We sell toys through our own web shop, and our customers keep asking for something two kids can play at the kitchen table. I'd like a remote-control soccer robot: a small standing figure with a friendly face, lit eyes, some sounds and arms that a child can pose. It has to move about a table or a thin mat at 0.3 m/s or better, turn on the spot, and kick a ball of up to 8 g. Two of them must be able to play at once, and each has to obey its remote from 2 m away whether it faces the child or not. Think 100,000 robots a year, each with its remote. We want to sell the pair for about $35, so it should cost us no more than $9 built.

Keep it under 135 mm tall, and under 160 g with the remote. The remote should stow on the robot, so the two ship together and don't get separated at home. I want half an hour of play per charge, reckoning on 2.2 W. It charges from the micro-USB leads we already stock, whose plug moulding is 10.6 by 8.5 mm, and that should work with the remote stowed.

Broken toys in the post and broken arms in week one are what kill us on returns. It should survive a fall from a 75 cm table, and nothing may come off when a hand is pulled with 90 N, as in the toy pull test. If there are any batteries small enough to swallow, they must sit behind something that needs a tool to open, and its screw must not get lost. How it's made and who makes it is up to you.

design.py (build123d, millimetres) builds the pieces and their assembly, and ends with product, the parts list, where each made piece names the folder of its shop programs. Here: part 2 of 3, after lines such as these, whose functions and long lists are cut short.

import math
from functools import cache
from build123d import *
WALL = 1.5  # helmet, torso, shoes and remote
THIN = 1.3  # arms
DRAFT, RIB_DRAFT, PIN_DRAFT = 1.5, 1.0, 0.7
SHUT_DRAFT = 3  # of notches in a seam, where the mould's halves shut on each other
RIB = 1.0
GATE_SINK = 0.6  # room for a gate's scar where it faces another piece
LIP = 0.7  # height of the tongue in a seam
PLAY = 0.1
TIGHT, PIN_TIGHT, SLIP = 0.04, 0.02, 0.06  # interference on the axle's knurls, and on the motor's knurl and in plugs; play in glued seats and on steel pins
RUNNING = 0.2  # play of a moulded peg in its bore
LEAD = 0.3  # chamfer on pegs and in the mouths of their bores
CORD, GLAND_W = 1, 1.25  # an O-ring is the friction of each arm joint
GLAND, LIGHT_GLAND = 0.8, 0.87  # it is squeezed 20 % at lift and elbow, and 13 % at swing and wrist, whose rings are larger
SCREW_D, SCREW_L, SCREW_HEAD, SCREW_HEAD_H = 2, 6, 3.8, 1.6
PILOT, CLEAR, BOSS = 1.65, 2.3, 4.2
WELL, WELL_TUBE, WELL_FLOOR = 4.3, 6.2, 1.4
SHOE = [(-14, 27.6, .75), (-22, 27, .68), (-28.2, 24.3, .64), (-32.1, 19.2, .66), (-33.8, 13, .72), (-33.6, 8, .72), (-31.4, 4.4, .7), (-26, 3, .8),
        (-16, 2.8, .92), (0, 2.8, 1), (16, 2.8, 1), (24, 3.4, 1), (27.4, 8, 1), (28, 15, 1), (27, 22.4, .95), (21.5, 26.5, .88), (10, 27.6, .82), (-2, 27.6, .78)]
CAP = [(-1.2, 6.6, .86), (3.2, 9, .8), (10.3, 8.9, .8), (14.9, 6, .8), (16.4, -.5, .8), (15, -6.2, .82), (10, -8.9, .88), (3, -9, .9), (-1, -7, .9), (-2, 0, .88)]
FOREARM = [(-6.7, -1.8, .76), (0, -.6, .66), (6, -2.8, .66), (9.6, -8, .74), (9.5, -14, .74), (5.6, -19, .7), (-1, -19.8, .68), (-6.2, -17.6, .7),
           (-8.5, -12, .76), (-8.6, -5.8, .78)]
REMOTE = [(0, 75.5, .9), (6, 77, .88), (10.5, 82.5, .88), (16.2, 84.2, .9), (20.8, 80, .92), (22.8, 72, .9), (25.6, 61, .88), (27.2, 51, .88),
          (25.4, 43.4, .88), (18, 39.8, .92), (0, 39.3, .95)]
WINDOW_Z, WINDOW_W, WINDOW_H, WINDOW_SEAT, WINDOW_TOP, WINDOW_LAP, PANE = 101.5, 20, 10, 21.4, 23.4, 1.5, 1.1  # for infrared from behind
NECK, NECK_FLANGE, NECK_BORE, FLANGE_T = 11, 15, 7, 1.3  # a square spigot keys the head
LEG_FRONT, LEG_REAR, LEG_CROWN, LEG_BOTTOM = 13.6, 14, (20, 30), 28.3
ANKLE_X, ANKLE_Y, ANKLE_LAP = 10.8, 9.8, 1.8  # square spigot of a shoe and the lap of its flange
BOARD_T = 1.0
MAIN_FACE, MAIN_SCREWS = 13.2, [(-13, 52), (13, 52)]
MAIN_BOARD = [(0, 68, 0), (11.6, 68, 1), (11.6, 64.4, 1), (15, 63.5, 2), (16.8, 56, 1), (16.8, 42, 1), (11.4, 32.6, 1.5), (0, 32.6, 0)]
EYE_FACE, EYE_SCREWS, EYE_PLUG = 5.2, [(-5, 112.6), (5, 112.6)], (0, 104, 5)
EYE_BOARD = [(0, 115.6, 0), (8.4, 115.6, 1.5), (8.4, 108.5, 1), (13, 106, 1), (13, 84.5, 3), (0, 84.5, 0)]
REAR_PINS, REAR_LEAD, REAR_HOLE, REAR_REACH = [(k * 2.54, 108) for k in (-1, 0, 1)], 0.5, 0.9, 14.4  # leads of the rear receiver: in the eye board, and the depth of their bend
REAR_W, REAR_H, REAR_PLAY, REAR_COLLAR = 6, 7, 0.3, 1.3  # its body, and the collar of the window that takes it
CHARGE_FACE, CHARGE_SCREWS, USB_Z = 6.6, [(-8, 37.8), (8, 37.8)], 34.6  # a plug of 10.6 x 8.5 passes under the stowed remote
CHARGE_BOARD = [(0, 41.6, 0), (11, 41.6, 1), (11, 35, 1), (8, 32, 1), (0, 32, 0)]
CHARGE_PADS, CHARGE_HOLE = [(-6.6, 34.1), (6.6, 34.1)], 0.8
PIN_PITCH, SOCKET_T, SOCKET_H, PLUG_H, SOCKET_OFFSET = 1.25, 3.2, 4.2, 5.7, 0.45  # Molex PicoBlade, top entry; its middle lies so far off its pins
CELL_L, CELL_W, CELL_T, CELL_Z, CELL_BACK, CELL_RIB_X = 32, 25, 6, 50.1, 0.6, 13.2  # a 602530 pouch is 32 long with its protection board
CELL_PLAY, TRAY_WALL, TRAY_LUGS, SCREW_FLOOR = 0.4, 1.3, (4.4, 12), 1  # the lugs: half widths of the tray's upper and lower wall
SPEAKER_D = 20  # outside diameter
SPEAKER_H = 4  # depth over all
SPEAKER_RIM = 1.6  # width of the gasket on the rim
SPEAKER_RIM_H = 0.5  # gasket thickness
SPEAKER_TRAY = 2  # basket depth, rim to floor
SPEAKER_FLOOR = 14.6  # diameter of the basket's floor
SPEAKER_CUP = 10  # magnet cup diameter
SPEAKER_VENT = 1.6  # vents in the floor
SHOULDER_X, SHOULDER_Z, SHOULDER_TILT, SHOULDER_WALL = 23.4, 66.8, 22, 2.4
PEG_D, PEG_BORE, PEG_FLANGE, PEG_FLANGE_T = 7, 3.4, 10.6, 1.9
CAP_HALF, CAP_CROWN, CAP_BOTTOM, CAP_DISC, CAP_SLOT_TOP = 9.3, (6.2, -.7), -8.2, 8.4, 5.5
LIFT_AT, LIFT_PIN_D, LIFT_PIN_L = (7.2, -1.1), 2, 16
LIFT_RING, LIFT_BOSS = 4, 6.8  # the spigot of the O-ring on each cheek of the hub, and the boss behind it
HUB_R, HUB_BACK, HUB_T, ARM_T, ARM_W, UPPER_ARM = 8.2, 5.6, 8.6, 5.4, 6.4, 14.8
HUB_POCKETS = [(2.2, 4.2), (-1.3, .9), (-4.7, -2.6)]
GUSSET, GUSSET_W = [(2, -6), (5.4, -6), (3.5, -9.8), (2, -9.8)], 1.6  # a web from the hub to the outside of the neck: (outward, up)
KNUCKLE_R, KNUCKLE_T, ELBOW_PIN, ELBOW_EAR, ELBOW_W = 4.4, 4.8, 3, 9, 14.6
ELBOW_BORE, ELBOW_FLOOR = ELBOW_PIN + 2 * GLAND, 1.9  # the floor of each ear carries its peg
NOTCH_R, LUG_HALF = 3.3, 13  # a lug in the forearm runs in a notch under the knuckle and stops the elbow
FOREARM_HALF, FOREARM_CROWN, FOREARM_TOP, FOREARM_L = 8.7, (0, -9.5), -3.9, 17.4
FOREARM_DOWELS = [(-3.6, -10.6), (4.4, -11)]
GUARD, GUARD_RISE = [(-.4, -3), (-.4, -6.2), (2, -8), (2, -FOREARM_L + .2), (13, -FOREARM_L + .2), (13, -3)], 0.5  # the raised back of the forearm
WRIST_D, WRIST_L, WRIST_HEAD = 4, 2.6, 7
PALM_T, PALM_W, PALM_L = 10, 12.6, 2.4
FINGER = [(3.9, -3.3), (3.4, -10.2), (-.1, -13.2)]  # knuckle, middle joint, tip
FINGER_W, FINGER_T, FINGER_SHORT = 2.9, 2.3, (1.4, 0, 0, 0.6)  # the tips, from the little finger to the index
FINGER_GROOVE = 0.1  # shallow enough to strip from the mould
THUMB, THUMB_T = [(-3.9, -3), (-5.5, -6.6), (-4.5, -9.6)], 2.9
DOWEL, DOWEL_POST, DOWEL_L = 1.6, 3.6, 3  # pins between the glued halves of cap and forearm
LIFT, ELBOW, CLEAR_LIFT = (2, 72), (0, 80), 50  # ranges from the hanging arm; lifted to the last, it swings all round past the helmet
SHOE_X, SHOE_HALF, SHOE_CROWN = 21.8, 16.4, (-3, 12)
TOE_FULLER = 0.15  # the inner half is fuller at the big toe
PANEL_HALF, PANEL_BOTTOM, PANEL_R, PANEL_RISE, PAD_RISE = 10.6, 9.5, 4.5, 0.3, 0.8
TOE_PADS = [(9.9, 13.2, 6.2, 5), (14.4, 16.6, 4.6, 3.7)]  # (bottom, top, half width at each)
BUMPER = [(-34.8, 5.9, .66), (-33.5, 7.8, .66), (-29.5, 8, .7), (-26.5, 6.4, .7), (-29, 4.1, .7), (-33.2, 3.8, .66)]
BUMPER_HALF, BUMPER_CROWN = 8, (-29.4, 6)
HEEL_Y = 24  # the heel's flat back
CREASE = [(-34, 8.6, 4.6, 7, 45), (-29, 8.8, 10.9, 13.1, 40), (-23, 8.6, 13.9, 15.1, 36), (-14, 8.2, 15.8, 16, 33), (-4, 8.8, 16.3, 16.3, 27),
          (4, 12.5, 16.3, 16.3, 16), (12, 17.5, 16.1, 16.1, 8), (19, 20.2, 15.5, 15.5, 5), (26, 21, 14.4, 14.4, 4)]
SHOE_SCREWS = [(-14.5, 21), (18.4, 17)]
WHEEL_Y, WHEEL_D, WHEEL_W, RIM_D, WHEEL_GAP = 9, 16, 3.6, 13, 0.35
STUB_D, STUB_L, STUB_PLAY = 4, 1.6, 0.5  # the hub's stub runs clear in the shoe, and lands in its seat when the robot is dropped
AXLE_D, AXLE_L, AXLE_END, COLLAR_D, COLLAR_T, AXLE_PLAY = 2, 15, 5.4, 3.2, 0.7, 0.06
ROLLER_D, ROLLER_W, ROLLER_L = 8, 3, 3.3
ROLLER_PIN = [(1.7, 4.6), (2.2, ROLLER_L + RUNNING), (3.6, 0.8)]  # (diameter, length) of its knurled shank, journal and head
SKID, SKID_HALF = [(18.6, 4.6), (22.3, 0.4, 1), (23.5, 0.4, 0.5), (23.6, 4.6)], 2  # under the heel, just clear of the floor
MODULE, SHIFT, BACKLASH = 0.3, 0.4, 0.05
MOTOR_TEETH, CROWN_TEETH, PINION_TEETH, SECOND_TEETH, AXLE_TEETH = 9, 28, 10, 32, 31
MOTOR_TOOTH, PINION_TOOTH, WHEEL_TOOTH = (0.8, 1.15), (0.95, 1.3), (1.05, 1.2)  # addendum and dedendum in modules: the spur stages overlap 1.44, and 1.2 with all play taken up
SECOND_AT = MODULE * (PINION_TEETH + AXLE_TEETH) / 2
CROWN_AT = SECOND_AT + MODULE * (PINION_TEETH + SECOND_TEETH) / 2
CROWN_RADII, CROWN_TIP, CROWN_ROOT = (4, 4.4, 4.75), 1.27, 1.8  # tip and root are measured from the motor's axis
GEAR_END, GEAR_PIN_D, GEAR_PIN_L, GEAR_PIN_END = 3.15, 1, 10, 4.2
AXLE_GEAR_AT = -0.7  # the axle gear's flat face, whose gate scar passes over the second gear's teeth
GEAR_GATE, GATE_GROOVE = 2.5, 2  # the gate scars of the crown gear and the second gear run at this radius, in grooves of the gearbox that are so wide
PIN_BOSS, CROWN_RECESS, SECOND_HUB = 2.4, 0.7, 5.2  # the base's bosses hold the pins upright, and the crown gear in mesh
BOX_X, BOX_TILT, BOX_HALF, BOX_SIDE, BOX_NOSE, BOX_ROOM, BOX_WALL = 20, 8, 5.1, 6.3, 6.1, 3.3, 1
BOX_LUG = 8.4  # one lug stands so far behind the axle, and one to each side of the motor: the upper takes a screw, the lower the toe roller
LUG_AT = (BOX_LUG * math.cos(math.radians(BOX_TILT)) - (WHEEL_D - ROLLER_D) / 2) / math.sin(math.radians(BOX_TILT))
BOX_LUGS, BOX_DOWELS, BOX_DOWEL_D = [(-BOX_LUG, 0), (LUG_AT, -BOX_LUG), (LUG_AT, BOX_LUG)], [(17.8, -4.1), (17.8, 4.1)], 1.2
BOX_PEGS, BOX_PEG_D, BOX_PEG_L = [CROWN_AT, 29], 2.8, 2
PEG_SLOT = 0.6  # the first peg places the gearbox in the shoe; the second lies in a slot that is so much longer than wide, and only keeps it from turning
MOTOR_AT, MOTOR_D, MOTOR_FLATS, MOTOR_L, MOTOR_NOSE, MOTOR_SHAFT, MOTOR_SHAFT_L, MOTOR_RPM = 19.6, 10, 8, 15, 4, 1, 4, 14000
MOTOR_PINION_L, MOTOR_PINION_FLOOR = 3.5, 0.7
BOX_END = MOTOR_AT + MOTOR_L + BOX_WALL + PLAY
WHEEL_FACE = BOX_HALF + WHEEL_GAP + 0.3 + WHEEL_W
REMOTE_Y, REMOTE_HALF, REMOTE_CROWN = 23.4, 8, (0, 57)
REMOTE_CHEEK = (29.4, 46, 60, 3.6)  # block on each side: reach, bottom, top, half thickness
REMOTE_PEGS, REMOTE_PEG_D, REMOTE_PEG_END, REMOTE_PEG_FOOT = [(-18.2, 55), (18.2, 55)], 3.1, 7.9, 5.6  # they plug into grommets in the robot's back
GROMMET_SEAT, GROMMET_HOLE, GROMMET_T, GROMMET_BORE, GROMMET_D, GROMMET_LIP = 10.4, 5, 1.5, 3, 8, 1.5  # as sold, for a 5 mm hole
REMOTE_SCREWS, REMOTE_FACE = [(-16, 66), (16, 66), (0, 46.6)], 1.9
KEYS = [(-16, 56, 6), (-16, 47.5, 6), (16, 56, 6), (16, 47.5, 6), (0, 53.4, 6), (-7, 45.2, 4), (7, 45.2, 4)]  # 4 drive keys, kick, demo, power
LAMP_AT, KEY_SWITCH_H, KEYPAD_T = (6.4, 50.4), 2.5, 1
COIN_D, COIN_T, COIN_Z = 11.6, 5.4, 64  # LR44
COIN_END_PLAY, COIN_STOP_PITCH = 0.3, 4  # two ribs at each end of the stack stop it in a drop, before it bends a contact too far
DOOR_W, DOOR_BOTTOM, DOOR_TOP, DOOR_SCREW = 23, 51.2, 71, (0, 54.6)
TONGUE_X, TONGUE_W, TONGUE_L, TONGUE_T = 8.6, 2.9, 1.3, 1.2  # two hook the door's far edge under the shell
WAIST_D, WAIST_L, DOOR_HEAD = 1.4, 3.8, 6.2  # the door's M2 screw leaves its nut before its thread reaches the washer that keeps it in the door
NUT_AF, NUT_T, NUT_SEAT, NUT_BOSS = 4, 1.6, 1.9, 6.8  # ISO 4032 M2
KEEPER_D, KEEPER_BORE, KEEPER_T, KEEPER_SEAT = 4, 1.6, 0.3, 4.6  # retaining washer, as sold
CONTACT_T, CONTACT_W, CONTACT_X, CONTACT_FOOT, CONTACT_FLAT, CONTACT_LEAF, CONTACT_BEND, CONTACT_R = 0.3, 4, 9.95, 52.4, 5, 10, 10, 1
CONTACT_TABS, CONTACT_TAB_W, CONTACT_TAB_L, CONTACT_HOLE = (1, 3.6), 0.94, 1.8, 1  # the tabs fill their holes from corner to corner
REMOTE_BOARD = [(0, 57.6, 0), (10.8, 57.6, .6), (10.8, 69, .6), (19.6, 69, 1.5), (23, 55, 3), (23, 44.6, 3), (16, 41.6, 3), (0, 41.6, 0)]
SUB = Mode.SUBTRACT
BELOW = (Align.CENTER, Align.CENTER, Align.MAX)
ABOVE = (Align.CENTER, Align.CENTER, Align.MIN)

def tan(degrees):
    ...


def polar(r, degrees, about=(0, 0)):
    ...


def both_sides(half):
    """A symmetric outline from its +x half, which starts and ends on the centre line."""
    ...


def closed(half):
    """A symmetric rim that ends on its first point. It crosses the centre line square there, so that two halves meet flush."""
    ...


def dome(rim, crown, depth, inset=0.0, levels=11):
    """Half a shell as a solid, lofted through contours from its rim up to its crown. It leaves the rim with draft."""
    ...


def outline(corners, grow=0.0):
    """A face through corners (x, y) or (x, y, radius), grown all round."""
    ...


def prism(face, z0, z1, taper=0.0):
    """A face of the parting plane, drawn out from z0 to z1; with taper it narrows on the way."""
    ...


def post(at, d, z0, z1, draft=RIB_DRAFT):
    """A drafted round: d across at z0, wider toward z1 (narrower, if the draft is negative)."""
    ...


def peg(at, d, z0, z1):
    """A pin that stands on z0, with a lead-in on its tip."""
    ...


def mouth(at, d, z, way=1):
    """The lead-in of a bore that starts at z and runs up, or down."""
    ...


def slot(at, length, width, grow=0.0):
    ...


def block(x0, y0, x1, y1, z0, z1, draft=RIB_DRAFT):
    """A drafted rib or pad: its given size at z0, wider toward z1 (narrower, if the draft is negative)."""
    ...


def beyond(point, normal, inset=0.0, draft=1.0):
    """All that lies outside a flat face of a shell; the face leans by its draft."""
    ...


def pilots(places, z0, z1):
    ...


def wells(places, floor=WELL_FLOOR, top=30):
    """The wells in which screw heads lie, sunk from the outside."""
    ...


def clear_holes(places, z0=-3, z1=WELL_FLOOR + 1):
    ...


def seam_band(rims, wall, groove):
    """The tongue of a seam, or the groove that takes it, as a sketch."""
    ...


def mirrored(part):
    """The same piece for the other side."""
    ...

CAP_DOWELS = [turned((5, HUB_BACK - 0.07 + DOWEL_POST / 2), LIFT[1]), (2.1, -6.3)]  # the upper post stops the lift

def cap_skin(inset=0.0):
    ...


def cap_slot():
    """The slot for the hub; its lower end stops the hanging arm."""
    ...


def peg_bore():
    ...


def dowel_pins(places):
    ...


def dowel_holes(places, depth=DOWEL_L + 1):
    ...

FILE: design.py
def cap_half(dowels):
    neck, r, cheek = -SHOULDER_WALL - 0.1, PEG_D / 2, HUB_T / 2 + PLAY
    with BuildPart() as room:
        add(cap_skin(THIN))
        add([post(LIFT_AT, LIFT_BOSS, HUB_T / 2 + GLAND, 10), post(LIFT_AT, LIFT_RING, cheek, 10, 0)] + [post(at, DOWEL_POST, 0, 10) for at in CAP_DOWELS], mode=SUB)
    with BuildPart() as spigot:  # trapped in the torso's seam
        with BuildSketch():
            Polygon((1, 0), (1, r), (neck, r), (neck - 0.08, PEG_FLANGE / 2), (neck - PEG_FLANGE_T + 0.1, PEG_FLANGE / 2), (neck - PEG_FLANGE_T, 0), align=None)
        revolve(axis=Axis.X, revolution_arc=180)
    with BuildPart() as relief:  # the ring on the face, and the step at the lower outer corner
        with BuildSketch(Plane.XY.offset(6)):
            with Locations(CAP_CROWN):
                Circle(CAP_DISC / 2 + 0.4)
                Circle(CAP_DISC / 2 - 0.4, mode=SUB)
        extrude(amount=5)
        add(prism(outline([(10.4, -9), (10.8, -5.8), (18, -4), (18, -9)]), 1, 10))
        add(dome(CAP, CAP_CROWN, CAP_HALF, 0.45), mode=SUB)
    with BuildPart() as cap:
        add(cap_skin())
        add(spigot.part)
        add(room.part, mode=SUB)
        add([cap_slot(), peg_bore(), post(LIFT_AT, LIFT_PIN_D + SLIP, 2, LIFT_PIN_L / 2 + 0.3, 0)], mode=SUB)
        add(mouth(LIFT_AT, LIFT_PIN_D + SLIP, cheek), mode=SUB)
        add(relief.part, mode=SUB)
        add(dowel_pins(CAP_DOWELS) if dowels else dowel_holes(CAP_DOWELS), mode=Mode.ADD if dowels else SUB)
    return cap.part


def make_cap_pin_half():
    """Front of the left shoulder cap, back of the right one."""
    return cap_half(dowels=True)


def make_cap_socket_half():
    return mirrored(cap_half(dowels=False))


def make_upper_arm():
    """Its origin is on the lift axis, which runs along x; y is up and z outward."""
    half, neck_end, wide = ARM_T / 2, -UPPER_ARM + ELBOW_EAR / 2 + 0.3, HUB_T / 2 - 1.3
    elbow = (0, -UPPER_ARM)
    with BuildPart() as arm:
        with BuildSketch(Plane.ZY):  # hub and neck from the front
            with BuildLine():
                corner = (math.sqrt(HUB_R ** 2 - (HUB_BACK - 0.1) ** 2), HUB_BACK - 0.1)
                Line((0, HUB_BACK), corner)
                ThreePointArc(corner, (HUB_R, 0), polar(HUB_R, -52))
                Polyline(polar(HUB_R, -52), (half, -8.2), (half, neck_end), (KNUCKLE_T / 2, neck_end - 0.2), (KNUCKLE_T / 2, -UPPER_ARM + 2),
                         (-KNUCKLE_T / 2, -UPPER_ARM + 2), (-KNUCKLE_T / 2, neck_end - 0.2), (-half, neck_end), (-half, -math.sqrt(HUB_BACK ** 2 - half ** 2)))
                ThreePointArc((-half, -math.sqrt(HUB_BACK ** 2 - half ** 2)), (-HUB_BACK, 0), (0, HUB_BACK))
            make_face()
        extrude(amount=HUB_T, both=True)
        with BuildPart(mode=Mode.INTERSECT):  # draft on its cheeks
            side = both_sides([(0, 10, 0), (HUB_T / 2, 10), (HUB_T / 2, -8), (ARM_W / 2, -10.6), (ARM_W / 2, -20), (0, -20, 0)])
            loft([Pos(0, 0, z) * outline(side, -abs(z) * tan(RIB_DRAFT)) for z in (-10, 0, 10)], ruled=True)
        with BuildSketch(Plane.ZY):
            Polygon(*GUSSET[::-1], align=None)
        extrude(amount=GUSSET_W / 2, both=True)
        with BuildSketch():  # ribbed knuckle
            notch = (ELBOW[1] - ELBOW[0]) / 2 + LUG_HALF + 0.3
            with Locations(elbow):
                Circle(KNUCKLE_R)
                with PolarLocations(KNUCKLE_R + 0.12, 5, start_angle=150, angular_range=64):
                    Circle(0.42, mode=SUB)
                with PolarLocations(KNUCKLE_R + 0.12, 5, start_angle=30, angular_range=-64):
                    Circle(0.42, mode=SUB)
            Polygon(elbow, polar(9, -90 - notch, elbow), polar(9, -90 + notch, elbow), align=None, mode=SUB)
            with Locations(elbow):
                Circle(NOTCH_R)
        extrude(amount=KNUCKLE_T / 2, both=True)
        for low, high in HUB_POCKETS:  # coring, which leaves the ribs that show in the slot
            floor = 2 if low < 0 < high else 0.8
            add([block(-wide, low, wide, high, floor, 9, PIN_DRAFT), block(-wide, max(low, -3.8), wide, min(high, 3.4), -floor, -7, PIN_DRAFT)], mode=SUB)
        add(block(-2.1, neck_end + 1.1, 2.1, -6, half - 1.3, -half - 1), mode=SUB)
        add(post(elbow, ELBOW_BORE, -5, 5, 0), mode=SUB)
        Cylinder((LIFT_PIN_D + PLAY) / 2, 10, rotation=(0, 90, 0), mode=SUB)
    return arm.part


@cache
def forearm_skin(inset=0.0):
    with BuildPart() as skin:
        add(dome(FOREARM, FOREARM_CROWN, FOREARM_HALF, inset))
        add(beyond((0, -FOREARM_L), (0, -1), inset * (WRIST_L - 0.15) / THIN), mode=SUB)
        add(block(-20, FOREARM_TOP - inset, -1 + inset, 10, -1, 12), mode=SUB)  # room for the elbow to close
    return skin.part


def forearm_sockets():
    """Room for the knuckle, and the half bearing of the wrist"""
    return [post((0, 0), ELBOW_EAR + 0.3, -1, KNUCKLE_T / 2 + PLAY, 0),
            block(-3, -0.5, 3, 4, -1, KNUCKLE_T / 2 + PLAY, 0),
            *[Solid.make_cylinder(r, WRIST_L + 0.5 - start, Plane((0, start - FOREARM_L, 0), (0, 0, -1), (0, 1, 0)))
              for r, start in (((WRIST_D + RUNNING) / 2, -0.5), (WRIST_D / 2 + LIGHT_GLAND, WRIST_L - GLAND_W))]]


def forearm_half(sockets):
    cheek, ear_top = KNUCKLE_T / 2 + PLAY, ELBOW_W / 2
    middle = -90 + (ELBOW[0] + ELBOW[1]) / 2
    lug = outline([polar(r, middle + s * LUG_HALF) for r, s in ((NOTCH_R + 0.3, -1), (ELBOW_EAR / 2 + 0.4, -1), (ELBOW_EAR / 2 + 0.4, 1), (NOTCH_R + 0.3, 1))])
    with BuildPart() as room:
        add(forearm_skin(THIN))
        add([post((0, 0), ELBOW_EAR + 2.6, 0, 10)] + [post(at, DOWEL_POST - (0 if sockets else 1.5), 0, 10) for at in FOREARM_DOWELS], mode=SUB)
    with BuildPart() as guard:
        add(dome(FOREARM, FOREARM_CROWN, FOREARM_HALF, -GUARD_RISE))
        add(prism(outline(GUARD), -1, 12, DRAFT), mode=Mode.INTERSECT)
    with BuildPart() as ear:
        add(post((0, 0), ELBOW_EAR, cheek, ear_top, -1))
        chamfer(ear.edges().sort_by(Axis.Z)[-1], 0.5)
        with BuildSketch(Plane.XY.offset(ear_top)):
            Circle(3)
            Circle(2.4, mode=SUB)
        extrude(amount=-0.35, mode=SUB)
    with BuildPart() as half:
        add(forearm_skin())
        add(guard.part)
        add(room.part, mode=SUB)
        add(forearm_sockets() + [post((0, 0), ELBOW_EAR - 1.2, 1, 10, 0)], mode=SUB)
        add([ear.part, prism(lug, PLAY, cheek + 0.05)])
        add(post((0, 0), ELBOW_EAR - 2.2, cheek, ear_top - ELBOW_FLOOR, -1), mode=SUB)
        add(post((0, 0), ELBOW_BORE - RUNNING, GLAND_W / 2, ear_top - 1, 0.5))  # hollow peg in the knuckle
        if sockets:  # its tip carries the O-ring
            add(post((0, 0), ELBOW_PIN, PLAY / 2 - GLAND_W / 2, 1, 0))
        add(post((0, 0), 1.3, -1, ear_top - ELBOW_FLOOR, -PIN_DRAFT), mode=SUB)
        add(dowel_holes(FOREARM_DOWELS, 6.8) if sockets else dowel_pins(FOREARM_DOWELS), mode=SUB if sockets else Mode.ADD)
    return half.part


def make_forearm_socket_half():
    """Outside of the left forearm, inside of the right one."""
    return forearm_half(sockets=True)


def make_forearm_pin_half():
    return mirrored(forearm_half(sockets=False))


def finger(joints, thick, middle, width, short=0.0, edge=0.5):
    """Two straight bones and two round knuckles, drafted away from the parting."""
    first, second, tip = (Vector(p) for p in joints)
    tip -= (tip - second).normalized() * short
    near, far = sorted((middle - width / 2, middle + width / 2), key=abs)
    with BuildPart() as bones:
        for a, b in ((first, second), (second, tip)):
            bone = block(0, -thick / 2, (b - a).length + 0.5 + (thick - FINGER_T) / 2, thick / 2, near, far, -RIB_DRAFT)
            knuckle = post((0, 0), thick + 0.7, near, far, -RIB_DRAFT)
            with Locations(Location(a, (0, 0, math.degrees(math.atan2((b - a).Y, (b - a).X))))):
                add([bone.fillet(edge, bone.edges()), knuckle.fillet(0.3, knuckle.edges().filter_by(GeomType.CIRCLE))])
    return bones.part


@cache
def make_left_hand():
    """Its origin is on the wrist; x is outward, y up the arm and z forward."""
    r = WRIST_D / 2
    with BuildPart() as hand:
        for s in (-1, 1):
            add(block(-PALM_T / 2, -PALM_L - PLAY, PALM_T / 2, -PLAY, 0, s * PALM_W / 2, -RIB_DRAFT))
        chamfer([e for e in hand.edges() if abs(e.center().Z) > PALM_W / 2 - 0.1], 0.5)
        add([finger(FINGER, FINGER_T, (k - 1.5) * FINGER_W, FINGER_W - 0.04, short) for k, short in enumerate(FINGER_SHORT)])
        for k in range(3):  # the fingers are joined, with a shallow groove between them
            add(finger(FINGER, FINGER_T - 2 * FINGER_GROOVE, (k - 1) * FINGER_W, FINGER_W - 0.6, max(FINGER_SHORT[k:k + 2]), 0.4))
        add(finger(THUMB, THUMB_T, 1.5 * FINGER_W, FINGER_W, edge=0.8))
        add(block(-PALM_T / 2 - 0.2, -PALM_L - 0.5, -1.4, -0.8, 1.5 * FINGER_W, -PALM_W / 2 + 1, -RIB_DRAFT))  # ball of the thumb
        with BuildSketch():  # headed peg
            Polygon((0, -1), (r, -1), (r, WRIST_L), (WRIST_HEAD / 2, WRIST_L + 0.05), (WRIST_HEAD / 2, WRIST_L + 1.1), (0, WRIST_L + 1.2), align=None)
        revolve(axis=Axis.Y)
    return hand.part


def make_right_hand():
    return mirrored(make_left_hand())


# ======================================================================== Shoes

WHEEL_AT = (WHEEL_Y, WHEEL_D / 2)
IN_SHOE = Pos(*WHEEL_AT) * Rot(0, 0, 180 - BOX_TILT)  # where the gearbox lies in a shoe half; its y points down
ROLLER_AT = tuple((IN_SHOE * Pos(LUG_AT, BOX_LUG)).position)[:2]


def shoe_dome(outer, inset):
    rim = [(y, z, full + (TOE_FULLER if y < -27 and not outer else 0)) for y, z, full in SHOE]
    return dome(rim, SHOE_CROWN, SHOE_HALF, inset)


def under_crease(outer, inset):
    """What is cut from the shoe's side below its crease."""
    rows = []
    for y, height, *depths, lean in CREASE:
        depth = depths[0 if outer else 1] - inset / math.cos(math.radians(lean))
        rows.append(Wire.make_polygon([(y, z, depth + (z - height) * tan(lean)) for z in (1, 29)] + [(y, 29, 45), (y, 1, 45)]))
    return Solid.make_loft(rows)


@cache
def shoe_skin(outer, inset=0.0):
    with BuildPart() as skin:
        add(shoe_dome(outer, inset))
        add(beyond((HEEL_Y, 0), (1, 0), inset), mode=SUB)
        add(under_crease(outer, inset), mode=SUB)
    return skin.part


def box_side(outer):
    """How far the gearbox reaches into that half of the shoe."""
    return BOX_HALF + (BOX_X - SHOE_X) * (1 if outer else -1)


def shoe_openings(outer):
    """Windows in the sole for gearbox, wheel and roller, and the wire way up the ankle"""
    side = box_side(outer)
    ankle = block(-ANKLE_Y / 2 + 1.4, 24.5, ANKLE_Y / 2 - 1.4, LEG_BOTTOM + 5, -0.2, ANKLE_X / 2 - 1.5, -SHUT_DRAFT)
    with BuildPart() as windows:
        add(block(WHEEL_Y - 20.9, 2, WHEEL_Y + 5.2, 5.8, side + 0.35, -2, SHUT_DRAFT))
        if outer:
            add(post(WHEEL_AT, WHEEL_D + 1, side - BOX_HALF + WHEEL_FACE + 0.4, -2, SHUT_DRAFT))
            add(post(ROLLER_AT, ROLLER_D + 0.8, side + ROLLER_PIN[1][1] + ROLLER_PIN[2][1] + 0.2, -2, SHUT_DRAFT))
        else:
            add(post(ROLLER_AT, BOSS + 0.8, SHOE_X - BOX_X + WELL_FLOOR + 0.3, -2, SHUT_DRAFT))
    return [windows.part, ankle]


def shoe_seam(groove):
    with BuildSketch() as band:
        add(seam_band([SHOE], WALL, groove))
        with Locations((-7, 2)):
            Rectangle(56 if groove else 58, 8 if groove else 10, mode=SUB)
        with Locations((0, 28)):
            Rectangle(ANKLE_Y + (4 if groove else 6), 8, mode=SUB)
        with Locations((HEEL_Y, 15)):
            Rectangle(8 if groove else 10, 40, mode=SUB)
    return band.sketch


def peg_slot(width, z0, z1, taper):
    """An oblong round the gearbox's second peg, along the line of both pegs"""
    return IN_SHOE * prism(slot((BOX_PEGS[1], 0), width + PEG_SLOT, width), z0, z1, taper)


@cache
def shoe_half(outer):
    side, floor = box_side(outer), LEG_BOTTOM + WALL + 2 * PLAY
    first, seat, bore, boss = polar(BOX_PEGS[0], 180 - BOX_TILT, WHEEL_AT), side + PLAY / 2, BOX_PEG_D + PLAY, BOX_PEG_D + 2.2
    stub_seat = side - BOX_HALF + WHEEL_FACE + 0.4
    with BuildPart() as room:
        add(shoe_skin(outer, WALL))
        add([post(at, BOSS if outer else WELL_TUBE, 0, 17) for at in SHOE_SCREWS] + [post(first, boss, seat, 17), peg_slot(boss, seat, 17, -RIB_DRAFT)], mode=SUB)
        if outer:  # the stub's seat, tied to the sole
            add([post(WHEEL_AT, STUB_D + STUB_PLAY + 2.2, stub_seat, 17), block(WHEEL_Y - 2.2, 3, WHEEL_Y + 2.2, 6, stub_seat, 17)], mode=SUB)
        else:  # a web stands on the gearbox over its axle
            add(IN_SHOE * block(-RIB, -22, 0, -BOX_NOSE - PLAY, 0.1, 17, 0.6), mode=SUB)
    with BuildPart() as panel:  # raised, from the toe over the instep to the heel
        with BuildSketch(Plane.YZ.offset(-40)):
            with Locations((PANEL_BOTTOM, PANEL_HALF)):
                RectangleRounded(30, 30, PANEL_R, align=(Align.MIN, Align.MAX))
        extrude(amount=70)
        add(shoe_dome(outer, -PANEL_RISE), mode=Mode.INTERSECT)
        add(beyond((HEEL_Y, 0), (1, 0)), mode=SUB)
    with BuildPart() as pads:
        with BuildSketch(Plane.YZ.offset(-40)):
            for bottom, top, wide, narrow in TOE_PADS:
                Polygon((bottom, -1), (top, -1), (top - 0.1, narrow), (bottom + 0.1, wide), align=None)
        extrude(amount=12)
        add(shoe_dome(outer, -PAD_RISE), mode=Mode.INTERSECT)
    with BuildPart() as shoe:
        add(shoe_skin(outer))
        add(dome(BUMPER, BUMPER_CROWN, BUMPER_HALF))
        add(prism(outline(SKID), 0, SKID_HALF))
        add(panel.part)
        add(pads.part)
        half_y, half_x = ANKLE_Y / 2, ANKLE_X / 2  # ankle: seat, spigot and flange
        add(block(-half_y - ANKLE_LAP, 26.8, half_y + ANKLE_LAP, LEG_BOTTOM - 0.02, 0, half_x + ANKLE_LAP, -RIB_DRAFT))
        add(block(-half_y, 27, half_y, floor + 0.5, 0, half_x, -RIB_DRAFT))
        add(block(-half_y - ANKLE_LAP, floor - 0.08, half_y + ANKLE_LAP, floor + FLANGE_T, 0, half_x + ANKLE_LAP, -RIB_DRAFT))
        add(room.part, mode=SUB)
        add(shoe_openings(outer), mode=SUB)
        add(post(first, bore, side, 14.4, -PIN_DRAFT) + mouth(first, bore, seat), mode=SUB)
        add(peg_slot(bore, side, 13, PIN_DRAFT) + peg_slot(bore + 2 * LEAD, seat, seat + LEAD + 0.1, 45), mode=SUB)
        if outer:
            add(post(WHEEL_AT, STUB_D + STUB_PLAY, stub_seat, 12.8, -PIN_DRAFT) + mouth(WHEEL_AT, STUB_D + STUB_PLAY, stub_seat), mode=SUB)
            add(pilots(SHOE_SCREWS[:1], 0, 12.2) + pilots(SHOE_SCREWS[1:], 0, 13.4), mode=SUB)
            extrude(shoe_seam(groove=True), LIP + PLAY, dir=(0, 0, 1), mode=SUB)
        else:
            add(wells(SHOE_SCREWS), mode=SUB)
            add(clear_holes(SHOE_SCREWS), mode=SUB)
            extrude(shoe_seam(groove=False), LIP, dir=(0, 0, -1))
    return shoe.part


def make_left_shoe_outer():
    return shoe_half(outer=True)


def make_left_shoe_inner():
    return mirrored(shoe_half(outer=False))


def make_right_shoe_outer():
    return mirrored(shoe_half(outer=True))


def make_right_shoe_inner():
    return shoe_half(outer=False)


# ======================================================================== Wheel drive

def box_outline(grow=0.0, end=BOX_END):
    nose, side = BOX_NOSE + grow, BOX_SIDE + grow
    with BuildSketch() as plan:
        with BuildLine():
            ThreePointArc((0, nose), (-nose, 0), (0, -nose))
            Polyline((0, -nose), (SECOND_AT - 1, -side), (end + grow, -side), (end + grow, side), (SECOND_AT - 1, side), (0, nose))
        make_face()
    return plan.face()

def gearbox_notches():
    """Half holes in the seam for the motor's nose and for its end cap with the tags."""
    return [Solid.make_cylinder(MOTOR_NOSE / 2 + 0.02, 3, Plane((MOTOR_AT - 2, 0, 0), (0, 0, -1), (1, 0, 0))),
            block(BOX_END - 2, -4, BOX_END + 0.5, 4, -1, 2.1, 0)]


def gearbox_half(base):
    """Both halves are symmetric about the line of the shafts, so one gearbox serves either shoe."""
    shafts = [(SECOND_AT, 0), (CROWN_AT, 0)]
    pin_mouths = (SECOND_HUB - GEAR_END + PLAY, GEAR_END - CROWN_RECESS + 0.03) if base else (BOX_ROOM, BOX_ROOM)
    pin_floor = GEAR_PIN_END if base else GEAR_PIN_L - GEAR_PIN_END + 0.25
    with BuildPart() as half:
        add(prism(box_outline(), 0, BOX_HALF, 1))
        for x, y in BOX_LUGS:
            with BuildSketch():
                with Locations(Location((x, y), -math.copysign(90, y) if y else 0)):
                    Circle(BOSS / 2)
                    Rectangle(3, BOSS, align=(Align.MIN, Align.CENTER))
            extrude(amount=BOX_HALF if base else WELL_FLOOR, taper=1)
        add([peg((x, 0), BOX_PEG_D, BOX_HALF - 0.1, BOX_HALF + BOX_PEG_L) for x in BOX_PEGS + ([] if base else [SECOND_AT])])  # the cover's third closes a pin's hole
        add(prism(box_outline(-BOX_WALL, MOTOR_AT), 0, BOX_ROOM, 1), mode=SUB)
        with BuildSketch(Plane.YZ.offset(MOTOR_AT - PLAY / 2)):  # cradle of the motor
            Circle(MOTOR_D / 2 + PLAY / 2)
            Rectangle(20, MOTOR_FLATS + PLAY, mode=Mode.INTERSECT)
        extrude(amount=MOTOR_L + PLAY, mode=SUB)
        add(gearbox_notches(), mode=SUB)
        add(post((0, 0), AXLE_D + AXLE_PLAY, 0, BOX_HALF, 0) + mouth((0, 0), AXLE_D + AXLE_PLAY, BOX_ROOM), mode=SUB)
        if base:
            add([post(at, PIN_BOSS, z, BOX_ROOM + 0.1) for at, z in zip(shafts, pin_mouths)])
        add([post(at, GEAR_PIN_D + PIN_TIGHT, 0, pin_floor, 0) + mouth(at, GEAR_PIN_D + PIN_TIGHT, z) for at, z in zip(shafts, pin_mouths)], mode=SUB)
        add([post(at, PILOT, 0, BOX_HALF, 0) + mouth(at, PILOT, BOX_HALF, -1) for at in BOX_LUGS] if base else clear_holes(BOX_LUGS, 0, WELL_FLOOR), mode=SUB)
        add([post(at, 3.2, 0, BOX_ROOM + 0.1) for at in BOX_DOWELS])
        if base:
            add([peg(at, BOX_DOWEL_D, 1, -1.5) for at in BOX_DOWELS])
        else:
            add([post(at, BOX_DOWEL_D + SLIP, 0, 1.9, 0) + mouth(at, BOX_DOWEL_D + SLIP, 0) for at in BOX_DOWELS], mode=SUB)
        with BuildSketch(Plane.XY.offset(BOX_ROOM)):  # groove for the gate scar of the gear that runs over this floor
            with Locations((CROWN_AT if base else SECOND_AT, 0)):
                Circle(GEAR_GATE + GATE_GROOVE / 2)
                Circle(GEAR_GATE - GATE_GROOVE / 2, mode=SUB)
        extrude(amount=GATE_SINK, taper=10, mode=SUB)
    return half.part


def make_gearbox_base():
    return gearbox_half(base=True)


def make_gearbox_cover():
    return gearbox_half(base=False)


def involute(angle):
    return math.tan(angle) - angle


def half_tooth(teeth, shift, radius):
    """Half the angle that a tooth covers at that radius, in radians."""
    pressure, pitch = math.radians(20), MODULE * teeth / 2
    base = pitch * math.cos(pressure)
    thick = MODULE * (math.pi / 2 + 2 * shift * math.tan(pressure)) - BACKLASH / 2
    return thick / (2 * pitch) + involute(pressure) - involute(math.acos(base / max(radius, base)))


def gear_face(teeth, pinion, tooth):
    """Involute teeth. A pinion has a tooth on its x axis, a wheel a gap."""
    shift, pitch = SHIFT if pinion else -SHIFT, MODULE * teeth / 2
    tip, root = pitch + MODULE * (shift + tooth[0]), pitch + MODULE * (shift - tooth[1])
    start = max(root + 0.05, pitch * math.cos(math.radians(20)))
    radii = [root, start, (start + tip) / 2, tip]
    with BuildSketch() as gear:
        with BuildLine():
            for k in range(teeth):
                middle = 360 * (k + (0 if pinion else 0.5)) / teeth
                rise, fall, after = ([polar(r, at + s * math.degrees(half_tooth(teeth, shift, r))) for r in radii]
                                     for at, s in ((middle, -1), (middle, 1), (middle + 360 / teeth, -1)))
                for flank_points in (rise, fall):
                    Line(*flank_points[:2])
                    ThreePointArc(*flank_points[1:])
                Line(rise[-1], fall[-1])
                Line(fall[0], after[0])
        make_face()
    return gear.face()


def crown_tooth():
    """A face tooth: at each radius it is the rack that suits the motor pinion there."""
    sections = []
    for radius in CROWN_RADII:
        rolling = radius * MOTOR_TEETH / CROWN_TEETH
        slope = math.tan(math.acos(MODULE * MOTOR_TEETH / 2 * math.cos(math.radians(20)) / rolling))
        half = math.pi * radius / CROWN_TEETH - rolling * half_tooth(MOTOR_TEETH, SHIFT, rolling) - BACKLASH / 2
        ends = [(half + (depth - rolling) * slope, GEAR_END - depth) for depth in (CROWN_ROOT + 0.02, CROWN_TIP)]
        sections.append(Wire.make_polygon([(radius, s * ends[k][0], ends[k][1]) for s, k in ((-1, 0), (1, 0), (1, 1), (-1, 1))]))
    return Solid.make_loft(sections, ruled=True)


def make_motor_pinion():
    """Its origin is on the closed end. It is pressed on until the shaft meets the floor of its bore."""
    bore = MOTOR_SHAFT - PIN_TIGHT
    with BuildPart() as pinion:
        extrude(gear_face(MOTOR_TEETH, True, MOTOR_TOOTH), MOTOR_PINION_L, dir=(0, 0, 1))
        add(post((0, 0), bore, MOTOR_PINION_FLOOR, MOTOR_PINION_L, 0) + mouth((0, 0), bore, MOTOR_PINION_L, -1), mode=SUB)
    return pinion.part


def make_crown_gear():
    with BuildPart() as gear:
        Cylinder(CROWN_RADII[-1] + 0.05, GEAR_END - CROWN_ROOT, align=ABOVE)
        with PolarLocations(0, CROWN_TEETH, start_angle=180 / CROWN_TEETH):
            add(crown_tooth())
        extrude(gear_face(PINION_TEETH, True, PINION_TOOTH), 2 * GEAR_END, dir=(0, 0, 1))
        Cylinder(PIN_BOSS / 2 + 0.15, CROWN_RECESS, align=ABOVE, mode=SUB)
        Cylinder((GEAR_PIN_D + SLIP) / 2, 20, mode=SUB)
        add(mouth((0, 0), GEAR_PIN_D + SLIP, CROWN_RECESS), mode=SUB)
    return gear.part


def make_second_gear():
    with BuildPart() as gear:
        extrude(gear_face(SECOND_TEETH, False, WHEEL_TOOTH), 1.4, dir=(0, 0, 1))
        extrude(gear_face(PINION_TEETH, True, PINION_TOOTH), 4.1, dir=(0, 0, 1))
        Cylinder(1.2, SECOND_HUB, align=ABOVE)
        Cylinder((GEAR_PIN_D + SLIP) / 2, 20, mode=SUB)
        add(mouth((0, 0), GEAR_PIN_D + SLIP, SECOND_HUB, -1), mode=SUB)
    return gear.part


def make_axle_gear():
    """It is pressed on from the axle's short end, up to the collar."""
    length = GEAR_END - COLLAR_T - AXLE_GEAR_AT
    with BuildPart() as gear:
        extrude(gear_face(AXLE_TEETH, False, WHEEL_TOOTH), 1.8, dir=(0, 0, 1))
        Cylinder(2.3, length, align=ABOVE)
        Cylinder((AXLE_D - TIGHT) / 2, 20, mode=SUB)
        add(mouth((0, 0), AXLE_D - TIGHT, length, -1), mode=SUB)
    return gear.part


COLLAR_AT = AXLE_END + GEAR_END - COLLAR_T  # from the axle's short end


def make_axle():
    """Knurled under the gear and the wheel. Its short end stands out of the cover, so that an anvil backs it while the wheel is pressed on."""
    with BuildPart() as axle:
        Cylinder(AXLE_D / 2, AXLE_L, align=ABOVE)
        chamfer(axle.edges().filter_by(GeomType.CIRCLE), LEAD)
        with Locations((0, 0, COLLAR_AT)):
            Cylinder(COLLAR_D / 2, COLLAR_T, align=ABOVE)
    return axle.part


def make_wheel_hub():
    """Its origin is on the outer face; the flange there keeps the tyre on. It is pressed on until the axle meets the floor of its bore."""
    r, bore, stub, floor = RIM_D / 2, (AXLE_D - TIGHT) / 2, STUB_D / 2, WHEEL_FACE + AXLE_END - AXLE_L
    with BuildPart() as hub:
        with BuildSketch(Plane.XZ):
            Polygon((0, -STUB_L), (stub - LEAD, -STUB_L), (stub, LEAD - STUB_L), (stub, 0), (r + 0.5, 0), (r + 0.5, 0.6), (r, 0.6), (r, WHEEL_W - LEAD), (r - LEAD, WHEEL_W),
                    (r - 1, WHEEL_W), (r - 1.1, 1.3), (2.4, 1.3), (2.3, WHEEL_W + 0.3), (bore + LEAD, WHEEL_W + 0.3), (bore, WHEEL_W), (bore, floor), (0, floor), align=None)
        revolve(axis=Axis.Z)
    return hub.part


def make_tyre():
    with BuildPart() as tyre:
        Cylinder(WHEEL_D / 2, WHEEL_W - 0.6, align=ABOVE)
        fillet(tyre.edges().filter_by(GeomType.CIRCLE), 0.7)
        Cylinder((RIM_D - 0.4) / 2, 10, mode=SUB)  # stretched 3 % on the hub
    return tyre.part


def make_toe_roller():
    """Its origin is on the outer face; a short hub keeps it off the gearbox."""
    r, bore = ROLLER_D / 2, (ROLLER_PIN[1][0] + RUNNING) / 2
    with BuildPart() as roller:
        with BuildSketch(Plane.XZ):
            Polygon((bore, 0), (r, 0), (r, ROLLER_W), (2, ROLLER_W), (1.9, ROLLER_L), (bore, ROLLER_L), align=None)
        revolve(axis=Axis.Z)
        fillet([edge for edge in roller.edges().filter_by(GeomType.CIRCLE) if edge.radius > r - 0.1], 1)
    return roller.part


def make_roller_pin():
    """Its origin is on the shoulder, up to which it is pressed into the gearbox's lower lug."""
    (shank, deep), (journal, long), (head, thick) = ROLLER_PIN
    with BuildPart() as pin:
        add(peg((0, 0), shank, 0, -deep))
        Cylinder(journal / 2, long, align=ABOVE)
        add(peg((0, 0), head, long, long + thick))
    return pin.part


# ======================================================================== Remote

@cache
def remote_skin(keys, inset=0.0):
    with BuildPart() as skin:
        add(dome(closed(REMOTE), REMOTE_CROWN, REMOTE_HALF + (0 if keys else 0.8), inset))
        if not keys:  # flat against the robot's back, and dished to clear the helmet
            add(beyond((0, 0, REMOTE_HALF), (0, 0, 1), inset, 0), mode=SUB)
            add(Solid.make_sphere(27 + inset, Plane((0, 96, 22), (1, 0, 0), (0, 0.7, 0.7))), mode=SUB)
    return skin.part


def remote_half(keys, fittings):
    reach, bottom, top, thick = REMOTE_CHEEK
    with BuildPart() as room:
        add(remote_skin(keys, WALL))
        add(fittings, mode=SUB)
    with BuildPart() as cheeks:
        add(block(-reach, bottom, reach, top, 0, thick, -DRAFT))
        chamfer(cheeks.faces().sort_by(Axis.Z)[-1].edges(), 1)
    with BuildPart() as half:
        add(remote_skin(keys))
        add(cheeks.part)
        add(room.part, mode=SUB)
    return half.part


def remote_seam(groove):
    with BuildSketch() as band:
        add(seam_band([closed(REMOTE)], WALL, groove))
        with Locations((0, 39)):
            Rectangle(6 if groove else 8, 6, mode=SUB)
        with Locations((0, 82)):
            Rectangle(60, 18 if groove else 20, mode=SUB)
    return band.sketch


def emitter_window():
    return block(-2, REMOTE[-1][1] - 1, 2, REMOTE[-1][1] + 2.2, -0.2, REMOTE_FACE + 1.6, -SHUT_DRAFT)


def make_remote_front():
    cradle = [block(x - RIB / 2, COIN_Z - 4, x + RIB / 2, COIN_Z + 4, 3.2, 9) for x in (-COIN_T, 0, COIN_T)]
    stops = [block(s * (1.5 * COIN_T + COIN_END_PLAY), z - RIB / 2, s * REMOTE_CHEEK[0], z + RIB / 2, REMOTE_FACE + PLAY, 9)
             for s in (-1, 1) for z in (COIN_Z - COIN_STOP_PITCH / 2, COIN_Z + COIN_STOP_PITCH / 2)]
    with BuildPart() as shell:
        add(remote_half(True, [post(at, BOSS, REMOTE_FACE, 9) for at in REMOTE_SCREWS] + cradle + stops))
        add(Solid.make_cylinder(COIN_D / 2 + PLAY, 16, Plane((-8, COIN_Z, 0), (0, 0, -1), (1, 0, 0))), mode=SUB)
        add([post((x, z), d + 0.4, 4, 9, -RIB_DRAFT) for x, z, d in KEYS] + [post(LAMP_AT, 2.3, 4, 9, 0), emitter_window()], mode=SUB)
        add(pilots(REMOTE_SCREWS, REMOTE_FACE, REMOTE_FACE + 4.6), mode=SUB)
        extrude(remote_seam(groove=True), LIP + PLAY, dir=(0, 0, 1), mode=SUB)
    return shell.part


DOOR_SEAT, PEG_SHOULDER = REMOTE_HALF - 1.1, REMOTE_Y - GROMMET_SEAT - GROMMET_LIP
REMOTE_HEADS = BOARD_T - REMOTE_FACE + SCREW_FLOOR  # the screws' heads bear on a floor, and that on the board
BAY = (CONTACT_X + 0.4, COIN_D / 2 + PLAY)  # half sizes of the cells' bay


def door_outline(grow=0.0):
    with BuildSketch() as door:
        with Locations((0, (DOOR_TOP + DOOR_BOTTOM) / 2)):
            RectangleRounded(DOOR_W + 2 * grow, DOOR_TOP - DOOR_BOTTOM + 2 * grow, 1.5 + grow)
    return door.face()


def door_recesses():
    return [prism(door_outline(PLAY), DOOR_SEAT, 10), post(DOOR_SCREW, WELL_TUBE + 0.1, DOOR_SEAT - 1.7, 10),
            block(-2.2, DOOR_SCREW[1], 2.2, COIN_Z, DOOR_SEAT - 1.7, 10)]  # the screw's recess opens into the bay


def tongue_slots():
    half = TONGUE_W / 2 + 0.2
    return [block(s * (TONGUE_X - half), DOOR_TOP - 2.4, s * (TONGUE_X + half), DOOR_TOP + TONGUE_L + GATE_SINK, DOOR_SEAT + PLAY, 4) for s in (-1, 1)]


def make_remote_back():
    under = BOARD_T - REMOTE_FACE  # the wells reach across the seam and clamp the board
    frame = [prism(door_outline(1.2), DOOR_SEAT - 1.15, 9), post(DOOR_SCREW, WELL_TUBE + 2.3, DOOR_SEAT - 2.8, 9), post(DOOR_SCREW, NUT_BOSS, 0, 9)]
    backing = [block(s * (CONTACT_X + PLAY), CONTACT_FOOT, s * (CONTACT_X + PLAY + 1.2), CONTACT_FOOT + CONTACT_FLAT, 0, 9, 0.5) for s in (-1, 1)]  # behind each contact's foot
    bay = [block(-7, COIN_Z + s * (BAY[1] + 0.14), 7, COIN_Z + s * (BAY[1] + 0.14 + RIB), 0, 9) for s in (-1, 1)]
    with BuildPart() as shell:
        add(remote_half(False, [post(at, WELL_TUBE, 0, 9) for at in REMOTE_SCREWS] + frame + backing + bay))
        add([post(at, WELL_TUBE - 0.05, under, 0.5, 0) for at in REMOTE_SCREWS])
        add([post(at, REMOTE_PEG_D, REMOTE_Y - REMOTE_PEG_END, PEG_SHOULDER - 0.5, 0.5) for at in REMOTE_PEGS])
        chamfer(shell.edges().group_by(Axis.Z)[-1], 0.5)
        add([post(at, REMOTE_PEG_FOOT, PEG_SHOULDER, REMOTE_HALF - 1) for at in REMOTE_PEGS])
        add([post(at, 3.2, 5, PEG_SHOULDER - 1.3, -RIB_DRAFT) for at in REMOTE_PEGS] + wells(REMOTE_SCREWS, REMOTE_HEADS) + door_recesses() + tongue_slots(), mode=SUB)
        add([block(-BAY[0], COIN_Z - BAY[1], BAY[0], COIN_Z + BAY[1], -1, 10, 0)] + clear_holes(REMOTE_SCREWS), mode=SUB)
        add([post(DOOR_SCREW, KEEPER_D + 0.3, KEEPER_SEAT, 10), *clear_holes([DOOR_SCREW], 0, DOOR_SEAT)], mode=SUB)
        with BuildSketch():  # the nut is pressed in from inside, so the screw draws it against the floor of its pocket
            with Locations(DOOR_SCREW):
                RegularPolygon((NUT_AF - TIGHT) / 2, 6, major_radius=False)
        extrude(amount=NUT_SEAT, mode=SUB)
        add(mouth(DOOR_SCREW, NUT_AF + 0.2, 0), mode=SUB)
        extrude(remote_seam(groove=False), LIP, dir=(0, 0, -1))
    return shell.part


def make_remote_door():
    with BuildPart() as door:
        add(prism(door_outline(), DOOR_SEAT, REMOTE_HALF))
        add(post(DOOR_SCREW, WELL_TUBE - 0.6, DOOR_SEAT - 1.7, DOOR_SEAT + 0.1))
        add([block(x - RIB / 2, COIN_Z - 4, x + RIB / 2, COIN_Z + 4, COIN_D / 2 + PLAY, DOOR_SEAT + 0.1) for x in (-COIN_T, 0, COIN_T)])
        add(post(DOOR_SCREW, WELL - 0.2, DOOR_HEAD, 10), mode=SUB)
        add(clear_holes([DOOR_SCREW], 0, 10), mode=SUB)
        add([block(s * (TONGUE_X - TONGUE_W / 2), DOOR_TOP - 2, s * (TONGUE_X + TONGUE_W / 2), DOOR_TOP + TONGUE_L, DOOR_SEAT - TONGUE_T, DOOR_SEAT, 0) for s in (-1, 1)])
    return door.part


KEYPAD_AT = REMOTE_FACE + KEY_SWITCH_H + PLAY


def make_keypad():
    """A silicone mat on four feet, with seven keys and a light stud. The middle boss and the keys' holes place it."""
    with BuildPart() as pad:
        with BuildSketch(Plane.XY.offset(KEYPAD_AT)):
            add(outline(both_sides([(0, 57.4, 0), (10.5, 57.4, 1), (12, 60, 1), (20, 60, 3), (20, 43.8, 3), (11, 42.7, 3), (0, 42.7, 0)])))
            with Locations(REMOTE_SCREWS[2]):
                Circle(BOSS / 2 + 0.15, mode=SUB)
        extrude(amount=KEYPAD_T)
        add([post((x, z), d, KEYPAD_AT + 0.5, REMOTE_HALF + 1, -2) for x, z, d in KEYS])
        fillet(pad.edges().group_by(Axis.Z)[-1], 0.6)
        add(post(LAMP_AT, 2, KEYPAD_AT + 0.5, REMOTE_HALF, -2))
        add([post((s * x, z), 1.6, REMOTE_FACE, KEYPAD_AT + 0.5, 2) for x, z in ((18.5, 51.8), (11.4, 44.6)) for s in (-1, 1)])
    return pad.part


def make_cell_contact():
    """A leaf with two solder tabs on each edge. It lies along x, and its tip bends toward +z, onto the cell."""
    with BuildPart() as contact:
        with BuildSketch(Plane.XZ):
            with BuildLine():
                centre = (CONTACT_FLAT, CONTACT_T + CONTACT_R)
                inner, outer = (polar(r, CONTACT_BEND - 90, centre) for r in (CONTACT_R, CONTACT_R + CONTACT_T))
                Polyline((CONTACT_FLAT, CONTACT_T), (0, CONTACT_T), (0, 0), (CONTACT_FLAT, 0))
                RadiusArc((CONTACT_FLAT, 0), outer, -CONTACT_R - CONTACT_T)
                Polyline(outer, polar(CONTACT_LEAF, CONTACT_BEND, outer), polar(CONTACT_LEAF, CONTACT_BEND, inner), inner)
                RadiusArc(inner, (CONTACT_FLAT, CONTACT_T), CONTACT_R)
            make_face()
        extrude(amount=CONTACT_W / 2, both=True)
        with Locations(*[(x, 0, 0) for x in CONTACT_TABS]):  # tabs on both edges, so that it serves either end
            Box(CONTACT_TAB_W, CONTACT_W + 2 * CONTACT_TAB_L, CONTACT_T, align=ABOVE)
    return contact.part


# ======================================================================== Circuit boards, bare

def plug_pins(x, y, count):
    return [(x + (k - (count - 1) / 2) * PIN_PITCH, y) for k in range(count)]


def board(corners, screws, holes=()):
    with BuildPart() as laminate:
        with BuildSketch():
            add(outline(both_sides(corners)))
            with Locations(*screws):
                Circle(1.1, mode=SUB)
            for at, d in holes:
                with Locations(at):
                    Circle(d / 2, mode=SUB)
        extrude(amount=BOARD_T)
    return laminate.part


def make_main_board():
    return board(MAIN_BOARD, MAIN_SCREWS)


def make_eye_board():
    return board(EYE_BOARD, EYE_SCREWS, [(at, REAR_HOLE) for at in REAR_PINS])


def make_charge_board():
    return board(CHARGE_BOARD, CHARGE_SCREWS, [(at, CHARGE_HOLE) for at in CHARGE_PADS])


CONTACT_HOLES = [(s * (CONTACT_X - CONTACT_T / 2), CONTACT_FOOT + x) for s in (-1, 1) for x in CONTACT_TABS]


def make_remote_board():
    return board(REMOTE_BOARD, REMOTE_SCREWS, [(at, CONTACT_HOLE) for at in CONTACT_HOLES])


# ======================================================================== Bought parts

def make_screw():
    with BuildPart() as screw:
        with BuildSketch(Plane.XZ):
            Polygon((0, -SCREW_L), (0.2, -SCREW_L), (SCREW_D / 2, 1.6 - SCREW_L), (SCREW_D / 2, 0), (SCREW_HEAD / 2, 0), (SCREW_HEAD / 2, 0.9),
                    (1.3, SCREW_HEAD_H), (0, SCREW_HEAD_H), align=None)
        revolve(axis=Axis.Z)
        with BuildSketch(Plane.XY.offset(SCREW_HEAD_H)):
            Rectangle(2, 0.45)
            Rectangle(0.45, 2)
        extrude(amount=-0.9, mode=SUB)
    return screw.part


def make_door_screw():
    with BuildPart() as screw:
        add(make_screw())
        split(bisect_by=Plane.XY)
        Cylinder(WAIST_D / 2, WAIST_L, align=BELOW)
        add(peg((0, 0), SCREW_D, -WAIST_L, -SCREW_L))
    return screw.part


def make_door_nut():
    with BuildPart() as nut:
        with BuildSketch():
            RegularPolygon(NUT_AF / 2, 6, major_radius=False)
            Circle(SCREW_D / 2, mode=SUB)
        extrude(amount=NUT_T)
    return nut.part


def make_retaining_washer():
    with BuildPart() as washer:
        Cylinder(KEEPER_D / 2, KEEPER_T, align=ABOVE)
        Cylinder(KEEPER_BORE / 2, KEEPER_T, align=ABOVE, mode=SUB)
    return washer.part


def make_rear_receiver():
    """It reaches into the rear window's collar on its bent leads, and is drawn where it stands in the helmet."""
    half, top = REAR_LEAD / 2, WINDOW_Z + REAR_H / 2
    with BuildPart() as receiver:
        add(block(-REAR_W / 2, top - REAR_H, REAR_W / 2, top, REAR_REACH - 0.8, REAR_REACH + 2, 0))
        with Locations((0, WINDOW_Z - 1, REAR_REACH + 2)):
            Sphere(2)
        for x, z in REAR_PINS:
            add(block(x - half, z - half, x + half, z + half, -EYE_FACE - 0.8, REAR_REACH + half, 0))
            add(block(x - half, top, x + half, z + half, REAR_REACH - half, REAR_REACH + half, 0))
    return receiver.part


def make_pin(d, length):
    with BuildPart() as pin:
        Cylinder(d / 2, length, align=ABOVE)
        chamfer(pin.edges().filter_by(GeomType.CIRCLE), d / 10)
    return pin.part


def make_motor_can():
    """Its front face is z = 0, its flats face x, and two solder tags stand on the end cap."""
    with BuildPart() as can:
        Cylinder(MOTOR_D / 2, MOTOR_L, align=BELOW)
        Box(MOTOR_FLATS, 20, 40, mode=Mode.INTERSECT)
        Cylinder(MOTOR_NOSE / 2, 0.8, align=ABOVE)
        with Locations((0, 0, -MOTOR_L)):
            Cylinder(1.8, 0.8, align=BELOW)
            with GridLocations(0, 6, 1, 2):
                Box(1.2, 0.3, 1.8, align=BELOW)
        with Locations((0, 0, 1)):
            Cylinder(MOTOR_SHAFT / 2 + 0.02, MOTOR_L, align=BELOW, mode=SUB)
    return can.part


def make_motor_shaft():
    with BuildPart() as shaft:
        with Locations((0, 0, MOTOR_SHAFT_L)):
            Cylinder(MOTOR_SHAFT / 2, MOTOR_SHAFT_L + MOTOR_L - 1.1, align=BELOW)
    return shaft.part


def make_cell():
    """The protection board lies under tape at the +x end."""
    with BuildPart() as cell:
        Box(CELL_L, CELL_W, CELL_T, align=ABOVE)
        fillet(cell.edges(), 1)
    return cell.part


def make_speaker_basket():
    a, b, g = SPEAKER_D / 2 - SPEAKER_RIM - 0.8, SPEAKER_FLOOR / 2, -SPEAKER_RIM_H
    with BuildPart() as basket:
        with BuildSketch(Plane.XZ):  # 0.5 mm sheet, pressed to a tray with a flat rim
            with BuildLine():
                Polyline((0, -SPEAKER_TRAY), (b, -SPEAKER_TRAY), (a, g), (SPEAKER_D / 2, g), (SPEAKER_D / 2, g - 0.5), (a + 0.5, g - 0.5), (b + 0.4, -SPEAKER_TRAY - 0.5), (0, -SPEAKER_TRAY - 0.5), close=True)
            make_face()
        revolve(axis=Axis.Z)
        with PolarLocations((SPEAKER_CUP + SPEAKER_FLOOR) / 4, 6):
            Cylinder(SPEAKER_VENT / 2, 100, mode=Mode.SUBTRACT)
        with Locations((0, 0, -SPEAKER_H)):
            Cylinder(SPEAKER_CUP / 2, SPEAKER_H - SPEAKER_TRAY, align=(Align.CENTER, Align.CENTER, Align.MIN))  # the magnet in its cup
        fillet(basket.edges().group_by(Axis.Z)[0], 0.5)
    return basket.part


def make_speaker_cone():
    a, g, c = SPEAKER_D / 2 - SPEAKER_RIM, -SPEAKER_RIM_H, SPEAKER_CUP * 0.36
    roll, low = 0.07 * SPEAKER_D, -SPEAKER_TRAY + 0.6
    with BuildPart() as cone:
        with BuildSketch(Plane.XZ):  # rim, roll, cone and dome: one curve drawn twice, 0.25 mm apart
            with BuildLine():
                for up in (0, 0.25):
                    Line((a - 0.02, g + up), (a - 0.8, g + up))
                    ThreePointArc((a - 0.8, g + up), (a - 0.8 - roll / 2, g + up + 0.1 * roll), (a - 0.8 - roll, g + up))
                    Line((a - 0.8 - roll, g + up), (c, low + up))
                    ThreePointArc((c, low + up), (c / 2, low + up + 0.19 * c), (0, low + up + 0.25 * c))
                Line((a - 0.02, g), (a - 0.02, g + 0.25))
                Line((0, low + 0.25 * c), (0, low + 0.25 * c + 0.25))
            make_face()
        revolve(axis=Axis.Z)
    return cone.part


def make_speaker_gasket():
    with BuildPart() as gasket:
        Cylinder(SPEAKER_D / 2, SPEAKER_RIM_H, align=(Align.CENTER, Align.CENTER, Align.MAX))
        Cylinder(SPEAKER_D / 2 - SPEAKER_RIM, SPEAKER_RIM_H, align=(Align.CENTER, Align.CENTER, Align.MAX), mode=Mode.SUBTRACT)
    return gasket.part


def make_speaker_terminals():
    wide = (SPEAKER_FLOOR - SPEAKER_CUP) / 2 - 0.6
    with BuildPart() as terminals:
        with Locations((0, -(SPEAKER_FLOOR + SPEAKER_CUP) / 4, -SPEAKER_TRAY - 0.5)):
            Box(SPEAKER_CUP * 0.38, wide, 0.6, align=(Align.CENTER, Align.CENTER, Align.MAX))
        with Locations((-SPEAKER_CUP * 0.1, -(SPEAKER_FLOOR + SPEAKER_CUP) / 4, -SPEAKER_TRAY - 1.1), (SPEAKER_CUP * 0.1, -(SPEAKER_FLOOR + SPEAKER_CUP) / 4, -SPEAKER_TRAY - 1.1)):
            Cylinder(min(wide, SPEAKER_CUP * 0.2) * 0.4, 0.2, align=(Align.CENTER, Align.CENTER, Align.MAX))  # solder
    return terminals.part
